We sell hinged die bars to refrigeration and air-conditioning fitters, and we need our own hand flaring yoke to go with them: the part that slides over the bar and forms the flare on the end of the tube. Fitters use it on site, often kneeling in poor light, on soft copper and aluminium tube from 6 to 19 mm and 1/4 to 3/4 inch, with walls of 0.5 to 1.2 mm. It must make 45° single flares for SAE J513 fittings, up to 24 mm across. Our complaints today are cracked and thinned flares from people who overtighten, so the result must not depend on who turns the handle. The fitter should also feel when the flare is done.

The die bar is fixed. It is 31.6 mm wide and 15.6 mm high with its edges broken 0.5 mm. The tube holes are centred 16 mm from its right side. Beside each hole there is a 100° dimple in both sides, 7.25 mm above the underside. The tube is set flush with the top. The two halves are loose until the yoke squeezes them together, and the tube must not slip. The fitter has to find each hole by feel.

It should need no more than 6 N·m at the handle, weigh less than 0.9 kg and stand no taller than 135 mm when wound fully up, so that it fits the kit case. It lives in a damp van and gets dropped in with other tools. We expect 8,000 a year, and I'd like it to cost us about €45 to make. How you make it and who supplies what is up to you.

---

**Rolling the flare instead of pressing it**

The hardest case is the 19 mm tube with a 1.2 mm wall, opened to 24 mm. A plain cone pressed down the middle has to stretch the whole ring at once. With soft copper flowing at about 150 MPa over a 3.5 mm slant, that takes 2π × 150 × 1.2 × 3.5 ≈ 4 kN. A fine M22 feed thread would need about 5.5 N·m for that thrust, and the cone rubbing on the copper about as much again. The limit is 6 N·m, so the pressed cone is out.

I lean the cone instead, so that only one line of it touches the tube, and let it roll round the mouth. The cone's half angle and its lean must add up to 45°. A large lean separates the cone from the rest of the tube better, but the cone's bearings sit on the slant inside the spindle head. With a Ø25 head and 8° of lean, 1.3 mm of wall is left outside the rear bearing seat. At 10° there would be less than 0.1 mm. So the lean is 8° and the half angle 37°. The tip lies on the spindle's axis, so it enters the smallest bore. A Ø20.5 rim sweeps a 24.1 mm circle.

The smallest tube loads the cone worst, because it bears far out on the tip. I set the thrust at 1.5 kN. The force square to the flank is then 1.5 × √2 = 2.1 kN, and with bearings 13 mm apart the front one carries 3.6 kN and the rear one 1.9 kN. In plain bushes at a friction of 0.1 these would drag 0.1 × (3,600 × 5 + 1,900 × 4) ≈ 2.6 N·m. The tube can only drive the cone with 0.1 × 2,100 × 2.7 ≈ 0.57 N·m, so the cone would skid and score the copper. It therefore runs in two full-complement needle cups, 10 and 8 mm in bore, and thrusts on a 4.5 mm ball. Against static ratings of 11.1 and 6.7 kN the cups have a safety of about 3.

**Letting go at the same thrust each time**

A depth stop can't end the job, because every tube size and wall finishes at a different depth. A clutch that slips at a set torque is no better: most of the torque is thread friction, so a dry thread would give a weak flare. The clutch has to respond to thrust.

The handle is pinned to the spindle. A sprung pawl under its hub drives a threaded feed sleeve, and the sleeve pushes the spindle down through a spring. When the flare is seated, the spindle stops and the sleeve screws on, drawing away from the hub. The pawl reaches 2.7 mm down, the forward wall of its notch starts about 1.2 mm down, and the pawl has a 0.2 mm chamfer, so it rides out after 2.7 − 1.2 − 0.2 = 1.3 mm. From then on the handle burnishes the flare without feeding, and the pawl clicks once a turn. Turned back, it meets the taller wall within one turn and unwinds the sleeve.

The spring must rise from 600 to 1,500 N in that 1.3 mm, about 700 N/mm. In the sleeve there is room for a coil of 4 mm wire on a 13 mm mean diameter, and it would need fewer than two working coils to be that stiff. Its end coils would then decide its force. I use 22 standard 16 mm disc springs in 11 nested pairs and trim each tool with shims. A 0.05 mm step changes the release by 35 N.

Spring, thrust bearing and shims stand 30 mm tall. Placed above the sleeve they would take the tool from 120 to 150 mm, over the case limit, so they go inside it. That sets the feed thread at M22 × 1. The wall left beside the Ø18.6 pocket is 0.95 mm at the thread relief, and a coarser thread would cut into it. The price is speed: a 24 mm flare takes about 13 turns. At release the greased thread needs 1,500 × (0.1 × 10.7 / 0.866 + 0.16) mm ≈ 2.1 N·m.

If someone winds the tool down with no die bar in it, the sleeve's collar lands on a nylon ring and not on steel, where a fine thread would jam.

**Holding on to the die bar**

The bar slides through a 32 × 16 mm channel, over four lips that take the thrust. A ball plunger in the right leg drops into the dimple, so the fitter feels the hole. An M10 × 1.25 screw enters the opposite dimple and pushes the bar against the right wall, 16 mm from the spindle's axis, which centres the tube. At 6 N·m and a friction of 0.12 the screw pushes with 6,000 / (0.199 + 0.637) ≈ 7.2 kN, ignoring friction at its point. A sliding cross bar gives the leverage.

That force spreads the legs. Taken as only 5.75 mm thick throughout, their thickness at the edges, they see 7,200 × 8.75 / 176 ≈ 360 MPa in bending. C45 hardened and tempered to about 28 HRC yields at about 600 MPa. The notch at the channel's 0.5 mm corners, the bridge's 4 mm walls and fatigue aren't in that sum and must be worked out before production. Cast aluminium would be cheaper, but the clamp and feed threads turn under load at every flare and would wear in it.

**What 8,000 a year and €45 allow**

A Ø54 bar long enough for the body weighs 1.3 kg, nearly twice the finished tool, so the body is drop forged, then turned, milled and broached, with only the bearing seat ground. The barrel and neck step down to 37 and 30.5 mm. Left at Ø54 they would add about 0.37 kg and break the mass limit. Nickel plating protects it.

The cost aim decides the handle: a zinc die casting, chromed. A steel one would need its wings shaped and its hub pockets cut, and the die gives both at once. The feed sleeve and spindle are turned from 16MnCr5 and hardened where they wear, with the sleeve's thread left soft. The cone is 100Cr6, hardened and ground. The clamp screw, cross bar and pawl are headed or cut from wire. The pawl slides in a turned steel bush pressed into the hub, because zinc would wear.

I buy the needle cups, ball, thrust bearing, discs, shims, spring pins and ball plunger from catalogues. The spindle's head is itself the ground journal for a 25 × 32 × 16 needle cup in the body.

**Putting it together**

The head bearing and plunger go into the body, then the ring and greased sleeve from above. The cone cups, cone and its retaining pin go into the spindle, followed by thrust bearing, discs and shims. The spindle passes up through the body and sleeve. Spring, pawl and bush go into the handle. A press holds the spindle up against the discs while the handle pin is driven. The clamp screw and cross bar come last, and the bar's ends are pinched once it is through. Each tool's release is then checked on a load cell.

**Against the brief**

- 45° flare up to 24 mm: met by geometry, 37° + 8° and a 24.1 mm sweep. Flaring the thickest 19 mm tube at 1.5 kN is to be tested, as is the cone rolling without skidding.
- Same result for every fitter: release set by shims to 1,500–1,550 N, to be proved on each tool. Whether that thrust, or turning on after the click, thins a 6 mm aluminium tube with a 0.5 mm wall isn't shown. If so, small tube needs a lower setting.
- Working by feel: the pawl's click marks a finished flare and the ball plunger marks each hole. Both are to be tested by fitters.
- Die bar: it fits, with 0.4 mm of play each way. Wound up, with the cone hanging on its pin, the tip clears the bar by 0.6 mm when the bar lies on the lips and by only 0.2 mm when it is lifted. Tolerances can use that up, so their stack has to be added up and the head's stop raised to suit. Grip on the tube is to be tested.
- 6 N·m: to be tested. I estimate 3.5 N·m greased but about 6 with a dry thread, so the grease matters and the manual must call for it.
- Height: met, 120.5 of 135 mm wound up, with the cross bar turned level.
- Mass: met, about 0.72 of 0.9 kg.
- Damp van and knocks: the plated and blackened finishes and the zinc handle are to be tested. There are no seals, so thread and bearings rely on grease.
- €45: not costed; quotes are needed. The forging, the cast handle and the catalogue bearings serve it.

Weak spots still open: only its press fit keeps the head bearing from being dragged down by the spindle, so it needs a push-out test, and staking if it moves. The handle pin carries the 600 N preload in zinc, whose creep must be calculated. The pawl drags off a plain edge and will wear. Each 0.1 mm lost lowers the release by 70 N, so the edge needs a bevel. Pinching the cross bar after plating can crack the plating there; a stainless bar would cure that. Slid fully up, the cross bar can also reach the handle's wings, so it must be shortened.

design.py (build123d, millimetres) builds the pieces and their assembly, and ends with product, the parts list, where each made piece names the folder of its shop programs. Its other words: bodies: what moves as one, the first standing still; joins: how the copies of a body hold; joints: a tree, each at 0 in the pose drawn; after: joints that move first; holds_by: the pair that keeps a setting, or hand, or load; stops: copies that meet at the end of a range; followers: pushed along until they touch; springs: their two ends; order: each copy with the way it comes from, and how far; show: about six seconds of the product at work; stands: false if it is held, hung or bolted down; set: formed after fitting; comes_out: pulls right out; yearly: how many are made in a year; spec: the ratings, loads, sizes and flows of such a product; tolerances: datums, sizes and fits that matter, by piece.

FILE: design.py
"""Eccentric-cone 45 degree flaring yoke with a release clutch."""
from math import cos, degrees, radians, sin, sqrt, tan

from build123d import *


# Body
base_d, base_top = 54, 36.5
barrel_d, barrel_top = 37, 61.5
neck_d, neck_top = 30.5, 72
shoulder_r, barrel_root_r, neck_root_r = 1.5, 3.5, 1.2
foot_chamfer, lip_chamfer, brow_chamfer = 0.6, 0.8, 0.5
leg_depth, bridge_z = 32, 26.5
brow_end, brow_middle = 17.5, 21  # the bowed front of the bridge, from the axis
brow_x = sqrt(base_d**2 / 4 - brow_end**2)
lip_gap, lip_top = 21, 6.25
channel_w, channel_h, channel_r = 32, 16, 0.5  # for a die bar of 31.6 x 15.6, edges broken 0.5, tube holes 16 from its right side
mouth_d = 34
head_bearing = (25, 32, 16)  # HK 2516: bore, outside, width
head_seat_d, head_bearing_z = 31.98, 35.5  # 32 N6; at every finished flare the head covers all the needles
needle_play = 0.03  # a drawn cup in its N6 seat closes to F8, over an h5 journal
head_room_d, head_stop_z = 26, 62.5
feed_d, feed_pitch, feed_chamfer = 22, 1, 0.3  # M22 x 1, run in MoS2 grease
clamp_d, clamp_pitch, clamp_z = 10, 1.25, 13.5  # M10 x 1.25
clamp_core_d, clamp_sink_d = 8.8, 11.2

# Ball plunger, press-in type
plunger_d, plunger_l, plunger_oversize = 8, 9, 0.08
plunger_collar_d, plunger_collar_l, plunger_x = 8.5, 1, 16.5
plunger_ball_d, plunger_travel = 6.5, 2

# Buffer ring
ring_d, ring_bore, ring_h, ring_draft = 28, 23, 3, 1

# Feed sleeve
collar_d, collar_h, collar_top, collar_chamfer = 30, 5.5, 88, 0.6
relief_d, relief_l = 20.5, 4
sleeve_l = 35
sleeve_bore, pocket_d, pocket_roof = 8.1, 18.6, 7
track_r, track_w = 10.5, 4.763  # the pawl's track in the collar
notch_depth, notch_angle = 3, 15
ramp_depth, ramp_angle = 1.2, 280

# Cone: its tip is on the axis, and half angle plus lean sweep the 90 degree seat of SAE J513
lean = 8
half_angle = 45 - lean
cone_d, rim_h, tip_d, tip_z = 20.5, 1, 0.6, 11  # a rim wide enough to sweep the 24 mm flare of 3/4 inch tube
cone_h = cone_d / 2 / tan(radians(half_angle))
# Its stem rolls in two full-complement cups and thrusts on a ball; lengths run from the tip
front_bearing, rear_bearing = (10, 14, 10), (8, 12, 8)  # HN 1010 and HN 0808, C0 11.1 and 6.7 kN
stem_d, stem_end, tail_d, tail_end = front_bearing[0], 28.5, rear_bearing[0], 36.9  # h5
stem_chamfer, root_r = 0.3, 0.4
ball_d, ball_at, ball_pocket_d, drill_point = 4.5, 36.3, 4.7, 118
ball_pocket_l = tail_end - ball_at + ball_d / 2 / sin(radians(drill_point / 2))
groove_d, groove_r, groove_at = 8.4, 1.5, 26.4
cone_pin, cone_pin_x = (2, 1.2, 20), -5.4  # ISO 8752; it lies clear in the groove

# Spindle, measured from the cone's tip
head_d, head_top, head_chamfer = head_bearing[0], 40, 0.8  # h5
step_d, step_l = 9.98, 5  # seat of the thrust bearing
shank_d, shank_top, shank_chamfer = 7.96, 92.5, 0.5
centre_d, centre_l = 2.1, 1.8  # centre hole for turning and grinding
undercut_d, undercut_l = 9.5, 0.8
head_face, front_floor, rear_bearing_at, rear_floor = 15.2, 28.2, 29.2, 37.6  # along the cone's axis
front_seat_d, rear_seat_d = 13.985, 11.985  # 14 N6 and 12 N6
face_d, seat_lead, lead_angle = 24.2, 0.3, 30  # lead-out of the raceway, lead-in of the seats
face_x = -head_face * tan(radians(lean))
cup_d = 4.763  # the thrust ball spins in it
pin_turn, pin_sink = 45, 0.5  # from the cone's lean to the wings; countersinks of the pin holes
thrust_bearing = (10, 18, 5.5)  # F10-18M
thrust_washer, thrust_free_bore = 1.7, 10.2

# Main spring: 11 nested pairs of DIN 2093 A16 discs, 23.65 long when free; 600 N fitted, 1500 N at release
disc_bore, disc_d, disc_t, disc_pairs = 8.2, 16, 0.9, 11
# DIN 988 shims set each tool's release: 0 to 3.4 thick in steps of 0.05, or 35 N
shim_bore, shim_d, shim_t = 8.1, 14, 1.65
main_spring_z = tip_z + head_top + thrust_bearing[2]
main_spring_l = collar_top - pocket_roof - shim_t - main_spring_z

# Wing handle, measured from the underside of its hub
hub_d, hub_foot_d, handle_h = 28.5, 26.8, 21
wing_t, wing_edge_r, wing_blend_r = 6, 2.5, 15
wing_crown, wing_top, wing_tip, wing_heel, wing_root = (25, 20.1), (54, 18.5), (53.2, 6), (48.5, -4.6), (15, 7.4)
wing_corner_r, wing_root_r = 8, 3
boss_d, boss_h, boss_blend_r = 10, 9, 8
hub_bore, hub_bore_l, ream_stock = 8, 16, 0.2
core_bore, core_d = 7.4, 5.4
core_r, side_core_x, side_core_y = 9.2, 5.3, 7.5
core_l, core_draft, core_tip_r = 15, 1.5, 0.8
root_core_x, root_core_d = 18.5, 4
handle_pin, pin_slit, pin_z = (3, 1.8, 28), 0.5, 11.3  # ISO 8752 as fitted: outside, bore, length

# Pawl and its bush
pawl_d, pawl_reach, pawl_head_d, pawl_head_l, pawl_chamfer = 3.9, 2.7, 5.4, 1.5, 0.2
bush_seat_d, bush_d, bush_bore, bush_l, bush_chamfer = 6, 6.05, 4, 6, 0.3  # over a straight knurl
pawl_wire, pawl_spring_d, pawl_coils, pawl_spring_free, pawl_spring_l = 0.5, 5, 5, 11, 8
pawl_hole_l = bush_l + pawl_head_l + pawl_spring_l

# Clamp screw and cross bar
screw_l, screw_head_d, screw_head_l, screw_chamfer = 41, 13, 11.5, 0.6
screw_neck_d, screw_neck_l = 9.2, 2
point_half_angle, point_r = 50, 2
eye_d, eye_sink_d = 6.5, 9
eye_at = screw_l - screw_head_l / 2
bar_d, bar_l, bar_end_r = 6.35, 96, 1.5
bar_groove_d, bar_groove_w = 5.6, 1.1
pinch_l, pinch_t, pinch_w = 8, 4.9, 7.5

handle_turn, screw_tip_x, bar_tilt, bar_slide = -27, -3, 14, 4
feed_down = collar_top - collar_h - neck_top - ring_h
feed_up = head_stop_z - tip_z - head_top
released = pawl_reach - ramp_depth + 0.1  # the pawl is clear of the low wall; its chamfer lets go 0.3 earlier
overrun = collar_top - sleeve_l - tip_z - head_top
clamp_clear, clamp_off = 15, 24
clamp_in = screw_l - screw_head_l - screw_neck_l - screw_tip_x - base_d / 2  # to the end of its thread

ON_FLOOR = (Align.CENTER, Align.CENTER, Align.MIN)
# The places of the two pins in the spindle
in_groove = Rot(0, lean, 0) * Pos(cone_pin_x, 0, groove_at) * Rot(90, 0, 0)
in_shank = Pos(0, 0, collar_top + pin_z - tip_z) * Rot(0, 0, pin_turn) * Rot(90, 0, 0)


def corners(sketch, *points):
    """The corners of a sketch that lie at these points."""
    return [sketch.vertices().sort_by_distance((*p, 0))[0] for p in points]


def make_tube(bore, outside, length):
    with BuildPart() as tube:
        Cylinder(outside / 2, length, align=ON_FLOOR)
        Hole(bore / 2)
    return tube.part


def make_body():
    base, barrel, neck = base_d / 2, barrel_d / 2, neck_d / 2
    seat, seat_top = head_seat_d / 2, head_bearing_z + head_bearing[2]
    with BuildPart() as body:
        with BuildSketch(Plane.XZ) as section:
            Polygon((mouth_d / 2, 0), (base, 0), (base, base_top), (barrel, base_top), (barrel, barrel_top),
                    (neck, barrel_top), (neck, neck_top), (feed_d / 2, neck_top), (feed_d / 2, head_stop_z),
                    (head_room_d / 2, head_stop_z), (head_room_d / 2, seat_top), (seat, seat_top),
                    (seat, head_bearing_z), (mouth_d / 2, head_bearing_z - 1), align=None)
            fillet(corners(section, (base, base_top), (barrel, barrel_top), (neck, neck_top)), shoulder_r)
            fillet(corners(section, (barrel, base_top)), barrel_root_r)
            fillet(corners(section, (neck, barrel_top)), neck_root_r)
            chamfer(corners(section, (feed_d / 2, neck_top)), feed_chamfer)
        revolve(axis=Axis.Z)
        # Bowed faces of the bridge
        with BuildSketch():
            with BuildLine():
                ThreePointArc((-brow_x, -brow_end), (0, -brow_middle), (brow_x, -brow_end))
                Polyline((brow_x, -brow_end), (base, -base), (0, -base_d), (-base, -base), (-brow_x, -brow_end))
            make_face()
            mirror(about=Plane.XZ)
        extrude(amount=base_top + barrel_root_r, mode=Mode.SUBTRACT)
        # Flats of the legs, the gap between the lips and the channel
        with Locations((0, leg_depth, 0), (0, -leg_depth, 0)):
            Box(base_d, leg_depth, bridge_z, align=ON_FLOOR, mode=Mode.SUBTRACT)
        Box(lip_gap, base_d, bridge_z, align=ON_FLOOR, mode=Mode.SUBTRACT)
        with GridLocations(lip_gap, leg_depth, 2, 2):
            Box(sqrt(2) * lip_chamfer, sqrt(2) * lip_chamfer, bridge_z, (0, 0, 45), ON_FLOOR, Mode.SUBTRACT)
        with BuildSketch(Plane.XZ):
            with Locations((0, lip_top + channel_h / 2)):
                RectangleRounded(channel_w, channel_h, channel_r)
        extrude(amount=base, both=True, mode=Mode.SUBTRACT)
        chamfer(body.edges().group_by(Axis.Z)[0], foot_chamfer)
        chamfer([body.edges().sort_by_distance((0, y, bridge_z))[0] for y in (-brow_middle, brow_middle)], brow_chamfer)
        # Clamp thread, and the plunger's seat in line with it
        with Locations(Location((-base, 0, clamp_z), (0, -90, 0))):
            CounterSinkHole(clamp_d / 2, clamp_sink_d / 2, base, 90)
        with Locations(Location((0, 0, clamp_z), (0, -90, 0))):  # open to the outside
            CounterBoreHole(plunger_d / 2, clamp_core_d / 2, plunger_x + plunger_collar_l, base_d)
    return body.part


def make_buffer_ring():
    with BuildPart() as ring:
        with BuildSketch():
            Circle(ring_d / 2)
            Circle(ring_bore / 2, mode=Mode.SUBTRACT)
        extrude(amount=ring_h, taper=ring_draft)
    return ring.part


def make_feed_sleeve():
    """Origin: the middle of the collar's top face."""
    collar, thread, relief = collar_d / 2, feed_d / 2, relief_d / 2
    run_in, thread_top = thread - relief, -collar_h - relief_l
    with BuildPart() as sleeve:
        with BuildSketch(Plane.XZ) as section:
            Polygon((sleeve_bore / 2, 0), (sleeve_bore / 2, -pocket_roof), (pocket_d / 2, -pocket_roof),
                    (pocket_d / 2, -sleeve_l), (relief, -sleeve_l), (thread, run_in - sleeve_l),
                    (thread, thread_top - run_in), (relief, thread_top), (relief, -collar_h),
                    (collar, -collar_h), (collar, 0), align=None)
            chamfer(corners(section, (collar, 0), (collar, -collar_h)), collar_chamfer)
        revolve(axis=Axis.Z)
        # Clutch: a notch, and a ramp that rises clockwise from its low wall
        ramp = Helix(ramp_depth * 360 / ramp_angle, ramp_depth, track_r, (0, 0, -ramp_depth), lefthand=True, mode=Mode.PRIVATE)
        with BuildSketch(Plane.XZ):
            with Locations((track_r, 0)):
                Rectangle(track_w, 2 * ramp_depth)
        sweep(path=ramp, is_frenet=True, mode=Mode.SUBTRACT)
        with BuildSketch():
            SlotArc(CenterArc((0, 0), track_r, 0, notch_angle, mode=Mode.PRIVATE), track_w)
        extrude(amount=-notch_depth, mode=Mode.SUBTRACT)
    return sleeve.part


def make_spindle():
    """Origin: the cone's tip. The cone leans toward +x."""
    head, step, shank, undercut = head_d / 2, step_d / 2, shank_d / 2, undercut_d / 2
    front, rear, step_top = front_seat_d / 2, rear_seat_d / 2, head_top + step_l
    leaning, steep = Plane.XZ.rotated((0, lean, 0)), 1 / tan(radians(lead_angle))
    with BuildPart() as spindle:
        with BuildSketch(Plane.XZ) as section:
            Polygon((0, 0), (head, 0), (head, head_top), (undercut, head_top), (undercut, head_top + undercut_l),
                    (step, head_top + undercut_l), (step, step_top), (shank, step_top), (shank, shank_top),
                    (centre_d / 2, shank_top), (0, shank_top - centre_l), align=None)
            chamfer(corners(section, (head, head_top)), head_chamfer)
            chamfer(corners(section, (shank, shank_top)), shank_chamfer)
            fillet(corners(section, (shank, step_top)), root_r)
        revolve(axis=Axis.Z)
        # Slanted face, with the raceway's lead-out round it
        face = leaning.shift_origin(leaning.from_local_coords((face_x, head_face)))
        with BuildSketch(face):
            Polygon((0, -head_d), (face_d, -head_d), (face_d, steep * face_d / 2), (face_d / 2, 0), (0, 0), align=None)
        revolve(axis=Axis(face.origin, face.y_dir), mode=Mode.SUBTRACT)
        # Seats of the cone's bearings, each deeper than its cup for the wheel's run-out, and the ball's cup
        with BuildSketch(leaning):
            Polygon((0, 0), (front + seat_lead, 0), (front + seat_lead, head_face), (front, head_face + steep * seat_lead),
                    (front, front_floor), (rear + seat_lead, front_floor), (rear, front_floor + steep * seat_lead),
                    (rear, rear_floor), (0, rear_floor), align=None)
            with Locations((0, ball_at + (ball_d - cup_d) / 2)):
                Circle(cup_d / 2)
            split(bisect_by=Plane.YZ)
        revolve(axis=Axis((0, 0, 0), leaning.y_dir), mode=Mode.SUBTRACT)
        # Pin holes; the cone pin's opens square to the side load, where the needles carry nothing
        for place, mouth, pin in ((in_groove, head, cone_pin), (in_shank, shank, handle_pin)):
            with Locations(*[place * Rot(turn, 0, 0) * Pos(0, 0, mouth) for turn in (0, 180)]):
                CounterSinkHole(pin[0] / 2, pin[0] / 2 + pin_sink, counter_sink_angle=90)
    return spindle.part


def make_cone():
    """Origin: its tip."""
    rim, stem, tail, pocket, back = cone_d / 2, stem_d / 2, tail_d / 2, ball_pocket_d / 2, cone_h + rim_h
    tip, pocket_point = cone_h * tip_d / cone_d, tail_end - ball_pocket_l
    with BuildPart() as cone:
        with BuildSketch(Plane.XZ) as section:
            Polygon((0, tip), (tip_d / 2, tip), (rim, cone_h), (rim, back), (stem, back), (stem, stem_end),
                    (tail, stem_end), (tail, tail_end), (pocket, tail_end),
                    (pocket, pocket_point + pocket / tan(radians(drill_point / 2))), (0, pocket_point), align=None)
            chamfer(corners(section, (stem, stem_end), (tail, tail_end)), stem_chamfer)
            fillet(corners(section, (stem, back), (tail, stem_end)), root_r)
            with Locations((groove_d / 2 + groove_r, groove_at)):
                Circle(groove_r, mode=Mode.SUBTRACT)
        revolve(axis=Axis.Z)
    return cone.part


def make_handle_form():
    foot = hub_foot_d / 2
    with BuildPart() as handle:
        # Side outline, turned about the axis
        with BuildSketch(Plane.XZ) as outline:
            with BuildLine():
                ThreePointArc((0, handle_h), wing_crown, wing_top)
                ThreePointArc(wing_top, wing_tip, wing_heel)
                Polyline(wing_heel, wing_root, (foot, 0), (0, 0), (0, handle_h))
            make_face()
            fillet(corners(outline, wing_top, wing_heel), wing_corner_r)
            fillet(corners(outline, wing_root), wing_root_r)
        revolve(axis=Axis.Z)
        # Plan: the hub runs into the wings
        with BuildSketch() as plan:
            Circle(hub_d / 2)
            Rectangle(5 * hub_d, wing_t)
            fillet(plan.vertices().filter_by_position(Axis.X, -hub_d, hub_d), wing_blend_r)
        extrude(amount=2 * handle_h, both=True, mode=Mode.INTERSECT)
        # Each fillet runs on round a whole side
        fillet([handle.edges().sort_by_distance((wing_tip[0], y, wing_tip[1]))[0] for y in (-wing_t, wing_t)], wing_edge_r)
        # Boss round the pawl, blended into the hub
        with BuildSketch() as boss:
            Circle(foot - 0.2)
            with Locations((track_r, 0)):
                Circle(boss_d / 2)
            fillet(corners(boss, (foot, boss_d), (foot, -boss_d)), boss_blend_r)
        extrude(amount=boss_h)
    return handle.part


def make_hub_cores():
    """The hollows that keep the walls of hub and wing roots even"""
    with BuildPart() as cores:
        with BuildSketch():
            Circle(core_bore / 2)
            with Locations((track_r, 0), (-core_r, 0)):
                Circle(core_d / 2)
            with GridLocations(2 * side_core_x, 2 * side_core_y, 2, 2):
                Circle(core_d / 2)
            with GridLocations(2 * root_core_x, 0, 2, 1):
                Circle(root_core_d / 2)
        extrude(amount=core_l, taper=core_draft)
        fillet(cores.edges().group_by(Axis.Z)[-1], core_tip_r)
    return cores.part


def make_wing_handle():
    with BuildPart() as handle:
        add(make_handle_form())
        add(make_hub_cores(), mode=Mode.SUBTRACT)
        # Seats of the spindle and the pawl's bush
        with Locations(Rot(180, 0, 0)):
            CounterBoreHole((hub_bore - ream_stock) / 2, hub_bore / 2, hub_bore_l, hub_bore_l + 1)
            with Locations((track_r, 0)):
                CounterBoreHole((bush_seat_d - ream_stock) / 2, bush_seat_d / 2, bush_l + 2, pawl_hole_l)
        with Locations(Location((0, 0, pin_z), (90, 0, 0))):
            Hole(handle_pin[0] / 2)
    return handle.part


def make_pawl():
    shank, head, neck = pawl_d / 2, pawl_head_d / 2, pawl_reach + bush_l
    with BuildPart() as pawl:
        with BuildSketch(Plane.XZ) as section:
            Polygon((0, 0), (shank, 0), (shank, neck), (head, neck), (head, neck + pawl_head_l),
                    (0, neck + pawl_head_l), align=None)
            chamfer(corners(section, (shank, 0)), pawl_chamfer)
        revolve(axis=Axis.Z)
    return pawl.part


def make_pawl_bush():
    with BuildPart() as bush:
        Cylinder(bush_d / 2, bush_l, align=ON_FLOOR)
        chamfer(bush.edges().filter_by(GeomType.CIRCLE), bush_chamfer)
        Hole(bush_bore / 2)
    return bush.part


def make_clamp_screw():
    """Origin: its point; the head is at +z."""
    thread, neck, head = clamp_d / 2, screw_neck_d / 2, screw_head_d / 2
    under_head, half = screw_l - screw_head_l, radians(point_half_angle)
    nose = (point_r * cos(half), point_r * (1 - sin(half)))
    with BuildPart() as screw:
        with BuildSketch(Plane.XZ) as section:
            with BuildLine():
                RadiusArc((0, 0), nose, -point_r)
                Polyline(nose, (thread, nose[1] + (thread - nose[0]) / tan(half)),
                         (thread, under_head - screw_neck_l - thread + neck), (neck, under_head - screw_neck_l),
                         (neck, under_head), (head, under_head), (head, screw_l), (0, screw_l), (0, 0))
            make_face()
            chamfer(corners(section, (head, under_head), (head, screw_l)), screw_chamfer)
        revolve(axis=Axis.Z)
        with Locations(Location((0, head, eye_at), (-90, 0, 0)), Location((0, -head, eye_at), (90, 0, 0))):
            CounterSinkHole(eye_d / 2, eye_sink_d / 2, counter_sink_angle=90)
    return screw.part


def make_cross_bar(pinched=True):
    """Origin: its middle. The ends are pinched wider than the eye once the bar is in the screw."""
    groove_at = bar_l / 2 - pinch_l - bar_groove_w
    with BuildPart() as bar:
        Cylinder(bar_d / 2, groove_at, align=ON_FLOOR)
        Cylinder(bar_groove_d / 2, groove_at + bar_groove_w, align=ON_FLOOR)
        with BuildSketch(Plane.XY.offset(groove_at + bar_groove_w)):
            SlotOverall(pinch_w, pinch_t) if pinched else Circle(bar_d / 2)
        extrude(amount=pinch_l)
        fillet(bar.edges().group_by(Axis.Z)[-1], bar_end_r)
        mirror(about=Plane.XY)
    return bar.part


def make_spring_pin(outside, bore, length):
    with BuildPart() as pin:
        with BuildSketch():
            Circle(outside / 2)
            Circle(bore / 2, mode=Mode.SUBTRACT)
            Rectangle(pin_slit, outside, align=(Align.CENTER, Align.MIN), mode=Mode.SUBTRACT)
        extrude(amount=length / 2, both=True)
    return pin.part


def make_ball(d):
    with BuildPart() as ball:
        Sphere(d / 2)
    return ball.part


def make_plunger_case():
    """Origin: the face that the ball stands out of; its spring is not drawn."""
    with BuildPart() as case:
        Cylinder((plunger_d + plunger_oversize) / 2, plunger_l, align=ON_FLOOR)
        Cylinder(plunger_collar_d / 2, plunger_collar_l, align=ON_FLOOR)
        with BuildSketch(Plane.XZ):
            with Locations((0, (plunger_ball_d - plunger_travel) / 2)):
                SlotCenterToCenter(plunger_travel, plunger_ball_d + 0.05, rotation=90)
            split(bisect_by=Plane.YZ)
        revolve(axis=Axis.Z, mode=Mode.SUBTRACT)
    return case.part


def make_needle_bearing(bore, outside, width):
    """Cup and needles as one ring"""
    return make_tube(bore + needle_play, outside, width)


def make_thrust_bearing_lower():
    """The washer that turns with the spindle, without its ball groove"""
    return make_tube(*thrust_bearing[:2], thrust_washer)


def make_thrust_bearing_upper():
    """The caged balls and the washer under the spring as one ring"""
    return make_tube(thrust_free_bore, thrust_bearing[1], thrust_bearing[2] - thrust_washer)


def make_pawl_spring():
    return make_tube(pawl_spring_d - 2 * pawl_wire, pawl_spring_d, pawl_spring_l)


def make_main_spring():
    """Each pair faces the next; a rim bears on the thrust bearing, a bore on the shims. 22 discs as one piece"""
    step, land = main_spring_l / disc_pairs, 0.3
    rise, inner, outer = step - 2 * disc_t, disc_bore / 2, disc_d / 2
    pair = [(inner, rise), (outer - land, 0), (outer, 0), (outer, step - rise), (inner + land, step), (inner, step)]
    with BuildPart() as stack:
        with BuildSketch(Plane.XZ):
            for k in range(disc_pairs):
                Polygon(*([(r, (k + 1) * step - z) for r, z in reversed(pair)] if k % 2 else
                          [(r, k * step + z) for r, z in pair]), align=None)
        revolve(axis=Axis.Z)
    return stack.part


def make_shim_pack():
    """The shims of an average tool as one ring"""
    return make_tube(shim_bore, shim_d, shim_t)


at_hub = Location((0, 0, collar_top), (0, 0, handle_turn))
at_pawl = at_hub * Pos(track_r, 0, 0)
at_spindle = Location((0, 0, tip_z), (0, 0, handle_turn - pin_turn))
at_cone = at_spindle * Rot(0, lean, 0)
at_screw = Pos(screw_tip_x, 0, clamp_z) * Rot(bar_tilt, 0, 0) * Rot(0, -90, 0)
at_bar = at_screw * Pos(0, bar_slide, eye_at) * Rot(-90, 0, 0) * Rot(0, 0, 90)
at_plunger = Location((plunger_x, 0, clamp_z), (0, 90, 0))

if __name__ == "__main__":
    assembly = Compound(children=[
        Location() * make_body(),  # Body-1
        Pos(0, 0, head_bearing_z) * make_needle_bearing(*head_bearing),  # Head bearing-1
        at_plunger * make_plunger_case(),  # Plunger case-1
        at_plunger * Pos(0, 0, plunger_ball_d / 2 - plunger_travel) * make_ball(plunger_ball_d),  # Plunger ball-1
        Pos(0, 0, neck_top) * make_buffer_ring(),  # Buffer ring-1
        at_hub * make_feed_sleeve(),  # Feed sleeve-1
        Pos(0, 0, main_spring_z) * make_main_spring(),  # Main spring-1
        Pos(0, 0, main_spring_z + main_spring_l) * make_shim_pack(),  # Shim pack-1
        at_spindle * Pos(0, 0, head_top) * make_thrust_bearing_lower(),  # Thrust bearing lower-1
        at_spindle * Pos(0, 0, head_top + thrust_washer) * make_thrust_bearing_upper(),  # Thrust bearing upper-1
        at_spindle * make_spindle(),  # Spindle-1
        at_cone * make_cone(),  # Cone-1
        at_cone * Pos(0, 0, head_face) * make_needle_bearing(*front_bearing),  # Cone bearing-1
        at_cone * Pos(0, 0, rear_bearing_at) * make_needle_bearing(*rear_bearing),  # Rear cone bearing-1
        at_cone * Pos(0, 0, ball_at) * make_ball(ball_d),  # Thrust ball-1
        at_spindle * in_groove * make_spring_pin(*cone_pin),  # Cone pin-1
        at_hub * make_wing_handle(),  # Wing handle-1
        at_hub * Location((0, 0, pin_z), (90, 0, 0)) * make_spring_pin(*handle_pin),  # Handle pin-1
        at_pawl * Pos(0, 0, -pawl_reach) * make_pawl(),  # Pawl-1
        at_pawl * make_pawl_bush(),  # Pawl bush-1
        at_pawl * Pos(0, 0, bush_l + pawl_head_l) * make_pawl_spring(),  # Pawl spring-1
        at_screw * make_clamp_screw(),  # Clamp screw-1
        at_bar * make_cross_bar(),  # Cross bar-1
    ])


def point(place, z=0):
    return list((place * Pos(0, 0, z)).position)


def heading(place):
    return list(Plane(place).z_dir)


def thread(male, d, pitch, start, end):
    return {"male": male, "d": d, "pitch": pitch, "from": start, "to": end}


UP = [0, 0, 1]
into_head = [-v for v in heading(at_cone)]
release_force = 1500
at_flank = at_spindle * Rot(0, 45, 0) * Pos(0, 0, 4.5) * Rot(0, -90, 0)  # where the smallest tube bears on the cone
clamp_open = -360 * clamp_clear / clamp_pitch
clamp_range = [-360 * clamp_off / clamp_pitch, 360 * clamp_in / clamp_pitch]
feed_range = [-360 * feed_down / feed_pitch, 360 * feed_up / feed_pitch]
reverse_wall = -notch_angle - degrees((track_w - pawl_d) / 2 / track_r)
rolling = sin(radians(half_angle + lean)) / sin(radians(half_angle))  # turns of the cone for one of the handle
bar_free = bar_l / 2 - pinch_l - screw_head_d / 2 + (eye_sink_d - pinch_w) / 2

product = {
    "name": "Eccentric-cone pipe flaring tool",
    "yearly": 8000,
    "pieces": {
        "Body": {"folder": "body", "material": "steel C45", "finish": "#d8c8b4 nickel",
                 "threads": [thread(False, feed_d, feed_pitch, [0, 0, neck_top], [0, 0, head_stop_z]),
                             thread(False, clamp_d, clamp_pitch, [-base_d / 2, 0, clamp_z], [-mouth_d / 2, 0, clamp_z])]},
        "Wing handle": {"folder": "wing_handle", "material": "zinc", "finish": "chrome"},
        "Feed sleeve": {"folder": "feed_sleeve", "material": "case-hardening steel 16MnCr5", "finish": "blackened steel",
                        "threads": [thread(True, feed_d, feed_pitch, [0, 0, -sleeve_l], [0, 0, -collar_h - relief_l])]},
        "Buffer ring": {"folder": "buffer_ring", "material": "PA6", "finish": "#e8232d plastic"},
        "Spindle": {"folder": "spindle", "material": "case-hardening steel 16MnCr5", "finish": "blackened steel"},
        "Cone": {"folder": "cone", "material": "bearing steel 100Cr6", "finish": "polished steel"},
        "Pawl": {"folder": "pawl", "material": "case-hardening steel 16MnCr5", "finish": "blackened steel"},
        "Pawl bush": {"folder": "pawl_bush", "material": "free-cutting steel 11SMnPb30", "finish": "blackened steel"},
        "Pawl spring": {"folder": "pawl_spring", "material": "spring steel", "finish": "steel"},
        "Clamp screw": {"folder": "clamp_screw", "material": "bolt steel 23MnB4", "finish": "blackened steel",
                        "threads": [thread(True, clamp_d, clamp_pitch, [0, 0, 3.6], [0, 0, screw_l - screw_head_l - screw_neck_l])]},
        "Cross bar": {"folder": "cross_bar", "material": "bolt steel 23MnB4", "finish": "nickel", "set": True},
        "Main spring": {"bought": "disc spring stack, 22 x DIN 2093 A16", "material": "spring steel", "finish": "blackened steel"},
        "Shim pack": {"bought": "shim rings DIN 988 8x14, selected", "material": "steel", "finish": "steel"},
        "Head bearing": {"bought": "drawn-cup needle bearing HK 2516", "material": "steel", "finish": "steel", "grams": 27},
        "Cone bearing": {"bought": "full-complement drawn-cup needle bearing HN 1010", "material": "steel", "finish": "steel", "grams": 5},
        "Rear cone bearing": {"bought": "full-complement drawn-cup needle bearing HN 0808", "material": "steel", "finish": "steel", "grams": 3},
        "Thrust ball": {"bought": "BALL 4.5"},
        "Thrust bearing lower": {"bought": "thrust ball bearing F10-18M", "material": "steel", "finish": "steel", "grams": 2},
        "Thrust bearing upper": {"bought": "thrust ball bearing F10-18M", "material": "steel", "finish": "steel", "grams": 3},
        "Cone pin": {"bought": "slotted spring pin ISO 8752 2x20", "material": "spring steel", "finish": "blackened steel"},
        "Handle pin": {"bought": "slotted spring pin ISO 8752 3x28", "material": "spring steel", "finish": "blackened steel"},
        "Plunger case": {"bought": "press-in ball spring plunger 8 x 9", "material": "stainless steel", "finish": "stainless steel"},
        "Plunger ball": {"bought": "press-in ball spring plunger 8 x 9", "material": "stainless steel", "finish": "chrome"},
    },
    "bodies": {
        # The buffer ring only lies on the neck, and is free to turn and to slide up to the collar
        "frame": ["Body-1", "Head bearing-1", "Plunger case-1", "Buffer ring-1"],
        # Only friction under the preload turns shims, discs and spring seat with the sleeve
        "sleeve": ["Feed sleeve-1", "Shim pack-1"],
        "spring seat": ["Thrust bearing upper-1", "Main spring-1"],
        "spindle": ["Spindle-1", "Thrust bearing lower-1", "Cone bearing-1", "Rear cone bearing-1", "Cone pin-1",
                    "Wing handle-1", "Handle pin-1", "Pawl bush-1", "Pawl spring-1"],
        "pawl": ["Pawl-1"],
        "cone": ["Cone-1", "Thrust ball-1"],
        "clamp screw": ["Clamp screw-1"],
        "cross bar": ["Cross bar-1"],
        "detent ball": ["Plunger ball-1"],
    },
    "joins": [
        ["Head bearing-1", "Body-1", "press"], ["Plunger case-1", "Body-1", "press"],
        ["Cone bearing-1", "Spindle-1", "press"], ["Rear cone bearing-1", "Spindle-1", "press"],
        ["Cone pin-1", "Spindle-1", "press"],
        ["Handle pin-1", "Wing handle-1", "press"], ["Handle pin-1", "Spindle-1", "press"],
        ["Pawl bush-1", "Wing handle-1", "press"],  # knurled
    ],
    "joints": [
        {"name": "feed", "type": "screw", "on": "frame", "moves": "sleeve", "at": [0, 0, neck_top], "axis": UP,
         "pitch": feed_pitch, "range": feed_range, "after": {"clamp": clamp_open}},
        {"name": "overrun", "type": "slide", "on": "sleeve", "moves": "spring seat", "at": [0, 0, main_spring_z],
         "axis": UP, "range": [0, overrun]},
        # Released, the handle turns on clockwise without end; one turn is listed
        {"name": "slip", "type": "hinge", "on": "spring seat", "moves": "spindle", "at": [0, 0, main_spring_z],
         "axis": [0, 0, -1], "range": [reverse_wall, 360], "after": {"clamp": clamp_open, "overrun": released}},
        {"name": "pawl", "type": "slide", "on": "spindle", "moves": "pawl", "at": point(at_pawl), "axis": UP,
         "range": [0, pawl_reach]},
        {"name": "roll", "type": "hinge", "on": "spindle", "moves": "cone", "at": point(at_cone, head_face),
         "axis": heading(at_cone)},
        # Inward it ends at the thread's run-out, or in use on the die bar
        {"name": "clamp", "type": "screw", "on": "frame", "moves": "clamp screw", "at": [-mouth_d / 2, 0, clamp_z],
         "axis": [1, 0, 0], "pitch": clamp_pitch, "range": clamp_range, "comes_out": True,
         "after": {"feed": feed_range[1]}},
        {"name": "bar", "type": "slide", "on": "clamp screw", "moves": "cross bar", "at": point(at_screw, eye_at),
         "axis": heading(at_bar), "range": [-bar_free - bar_slide, bar_free - bar_slide], "holds_by": "hand"},
        {"name": "detent", "type": "slide", "on": "frame", "moves": "detent ball", "at": point(at_plunger),
         "axis": [1, 0, 0], "range": [0, plunger_travel]},
    ],
    "stops": [
        {"joint": "feed", "at": feed_range[0], "between": ["Feed sleeve-1", "Buffer ring-1"]},
        {"joint": "feed", "at": feed_range[1], "between": ["Spindle-1", "Body-1"]},
        {"joint": "overrun", "at": 0, "between": ["Wing handle-1", "Feed sleeve-1"]},
        {"joint": "overrun", "at": overrun, "between": ["Spindle-1", "Feed sleeve-1"]},
        {"joint": "pawl", "at": 0, "between": ["Pawl-1", "Pawl bush-1"]},
    ],
    "followers": [{"joint": "pawl", "between": ["Pawl-1", "Feed sleeve-1"], "toward": -1}],
    "springs": [
        {"copy": "Main spring-1", "from": ["spring seat", [0, 0, main_spring_z]],
         "to": ["sleeve", [0, 0, main_spring_z + main_spring_l]]},
        {"copy": "Pawl spring-1", "from": ["pawl", point(at_pawl, bush_l + pawl_head_l)],
         "to": ["spindle", point(at_pawl, pawl_hole_l)]},
    ],
    "order": [
        {"put": ["Body-1"]},
        {"put": ["Head bearing-1"], "from": [0, 0, -1], "travel": 55},
        {"put": ["Plunger case-1", "Plunger ball-1"], "path": [[-20, 0, 0], [0, 0, -25]]},
        {"put": ["Buffer ring-1"], "from": UP, "travel": 10},
        {"put": ["Feed sleeve-1"], "from": UP, "travel": 25},  # with MoS2 grease on its thread
        {"group": "cone", "steps": [
            {"put": ["Cone-1"]},
            {"put": ["Thrust ball-1"], "from": heading(at_cone), "travel": 6}]},  # grease holds it in its pocket
        {"group": "spindle", "steps": [
            {"put": ["Spindle-1"]},
            # Stepped mandrels press the cups to depth; the greased cone slides in, and comes out again once its pin is drawn
            {"put": ["Rear cone bearing-1"], "from": into_head, "travel": 26},
            {"put": ["Cone bearing-1"], "from": into_head, "travel": 14},
            {"put": ["@cone"], "from": into_head, "travel": 27},
            {"put": ["Cone pin-1"], "from": heading(at_spindle * in_groove), "travel": 25},
            {"put": ["Thrust bearing lower-1", "Thrust bearing upper-1"], "from": UP, "travel": 55},
            {"put": ["Main spring-1"], "from": UP, "travel": 50},
            # Picked from the stack's height under the release force, and proved on a load cell once the handle is on
            {"put": ["Shim pack-1"], "from": UP, "travel": 27}]},
        {"put": ["@spindle"], "from": [0, 0, -1], "travel": 105},
        {"group": "handle", "steps": [
            {"put": ["Wing handle-1"]},
            {"put": ["Pawl spring-1"], "from": [0, 0, -1], "travel": 20},
            {"put": ["Pawl-1"], "from": [0, 0, -1], "travel": 12},
            {"put": ["Pawl bush-1"], "from": [0, 0, -1], "travel": 12}]},  # a flat anvil leaves it flush with the hub
        {"put": ["@handle"], "from": UP, "travel": 20},
        # A press holds the spindle up against the main spring while the pin is driven
        {"put": ["Handle pin-1"], "from": heading(at_hub * Rot(90, 0, 0)), "travel": 30},
        {"put": ["Clamp screw-1"], "from": [-1, 0, 0], "travel": 26},
        {"put": ["Cross bar-1"], "from": heading(at_bar), "travel": 50},
    ],
    "show": [
        {"move": {"clamp": -3240}, "seconds": 1.3},
        {"move": {"feed": 2160}, "seconds": 1.3},
        {"move": {"feed": 360 * released, "roll": (2160 - 360 * released) * rolling}, "seconds": 1.8, "steady": True},
        {"move": {"feed": 0, "overrun": released, "roll": 2160 * rolling}, "seconds": 0.9, "steady": True},
        {"move": {"slip": 360, "roll": 2520 * rolling}, "seconds": 1},
    ],
    "stands": False,
    "tolerances": {  # N6 seats and h5 journals of the drawn cups
        "Body": {"features": [{"at": [head_seat_d / 2, 0, head_bearing_z + 5], "size": [-0.008, 0.008], "ra": 0.8}]},
        "Spindle": {"general": "ISO 2768-fK", "features": [
            {"at": [head_d / 2, 0, head_top - 5], "size": "h5", "ra": 0.2},
            {"at": point(Rot(0, lean, 0) * Pos(front_seat_d / 2, 0), head_face + 5), "size": [-0.005, 0.006], "ra": 0.8},
            {"at": point(Rot(0, lean, 0) * Pos(rear_seat_d / 2, 0), rear_floor - 5), "size": [-0.005, 0.006], "ra": 0.8}]},
        "Cone": {"general": "ISO 2768-fK", "features": [
            {"at": [stem_d / 2, 0, head_face + 5], "size": "h5", "ra": 0.2},
            {"at": [tail_d / 2, 0, tail_end - 5], "size": "h5", "ra": 0.2}]},
    },
    "spec": {
        "grams": 720,
        "size": [None, None, 110],
        "work": [{"drive": "feed", "by": "hand", "out": "feed", "travel": 14, "newtons": release_force}],
        "loads": [{"on": "Cone-1", "newtons": round(sqrt(2) * release_force), "way": heading(at_flank), "at": point(at_flank)},
                  {"joint": "feed", "newton_metres": 6}, {"joint": "clamp", "newton_metres": 6}],
    },
}
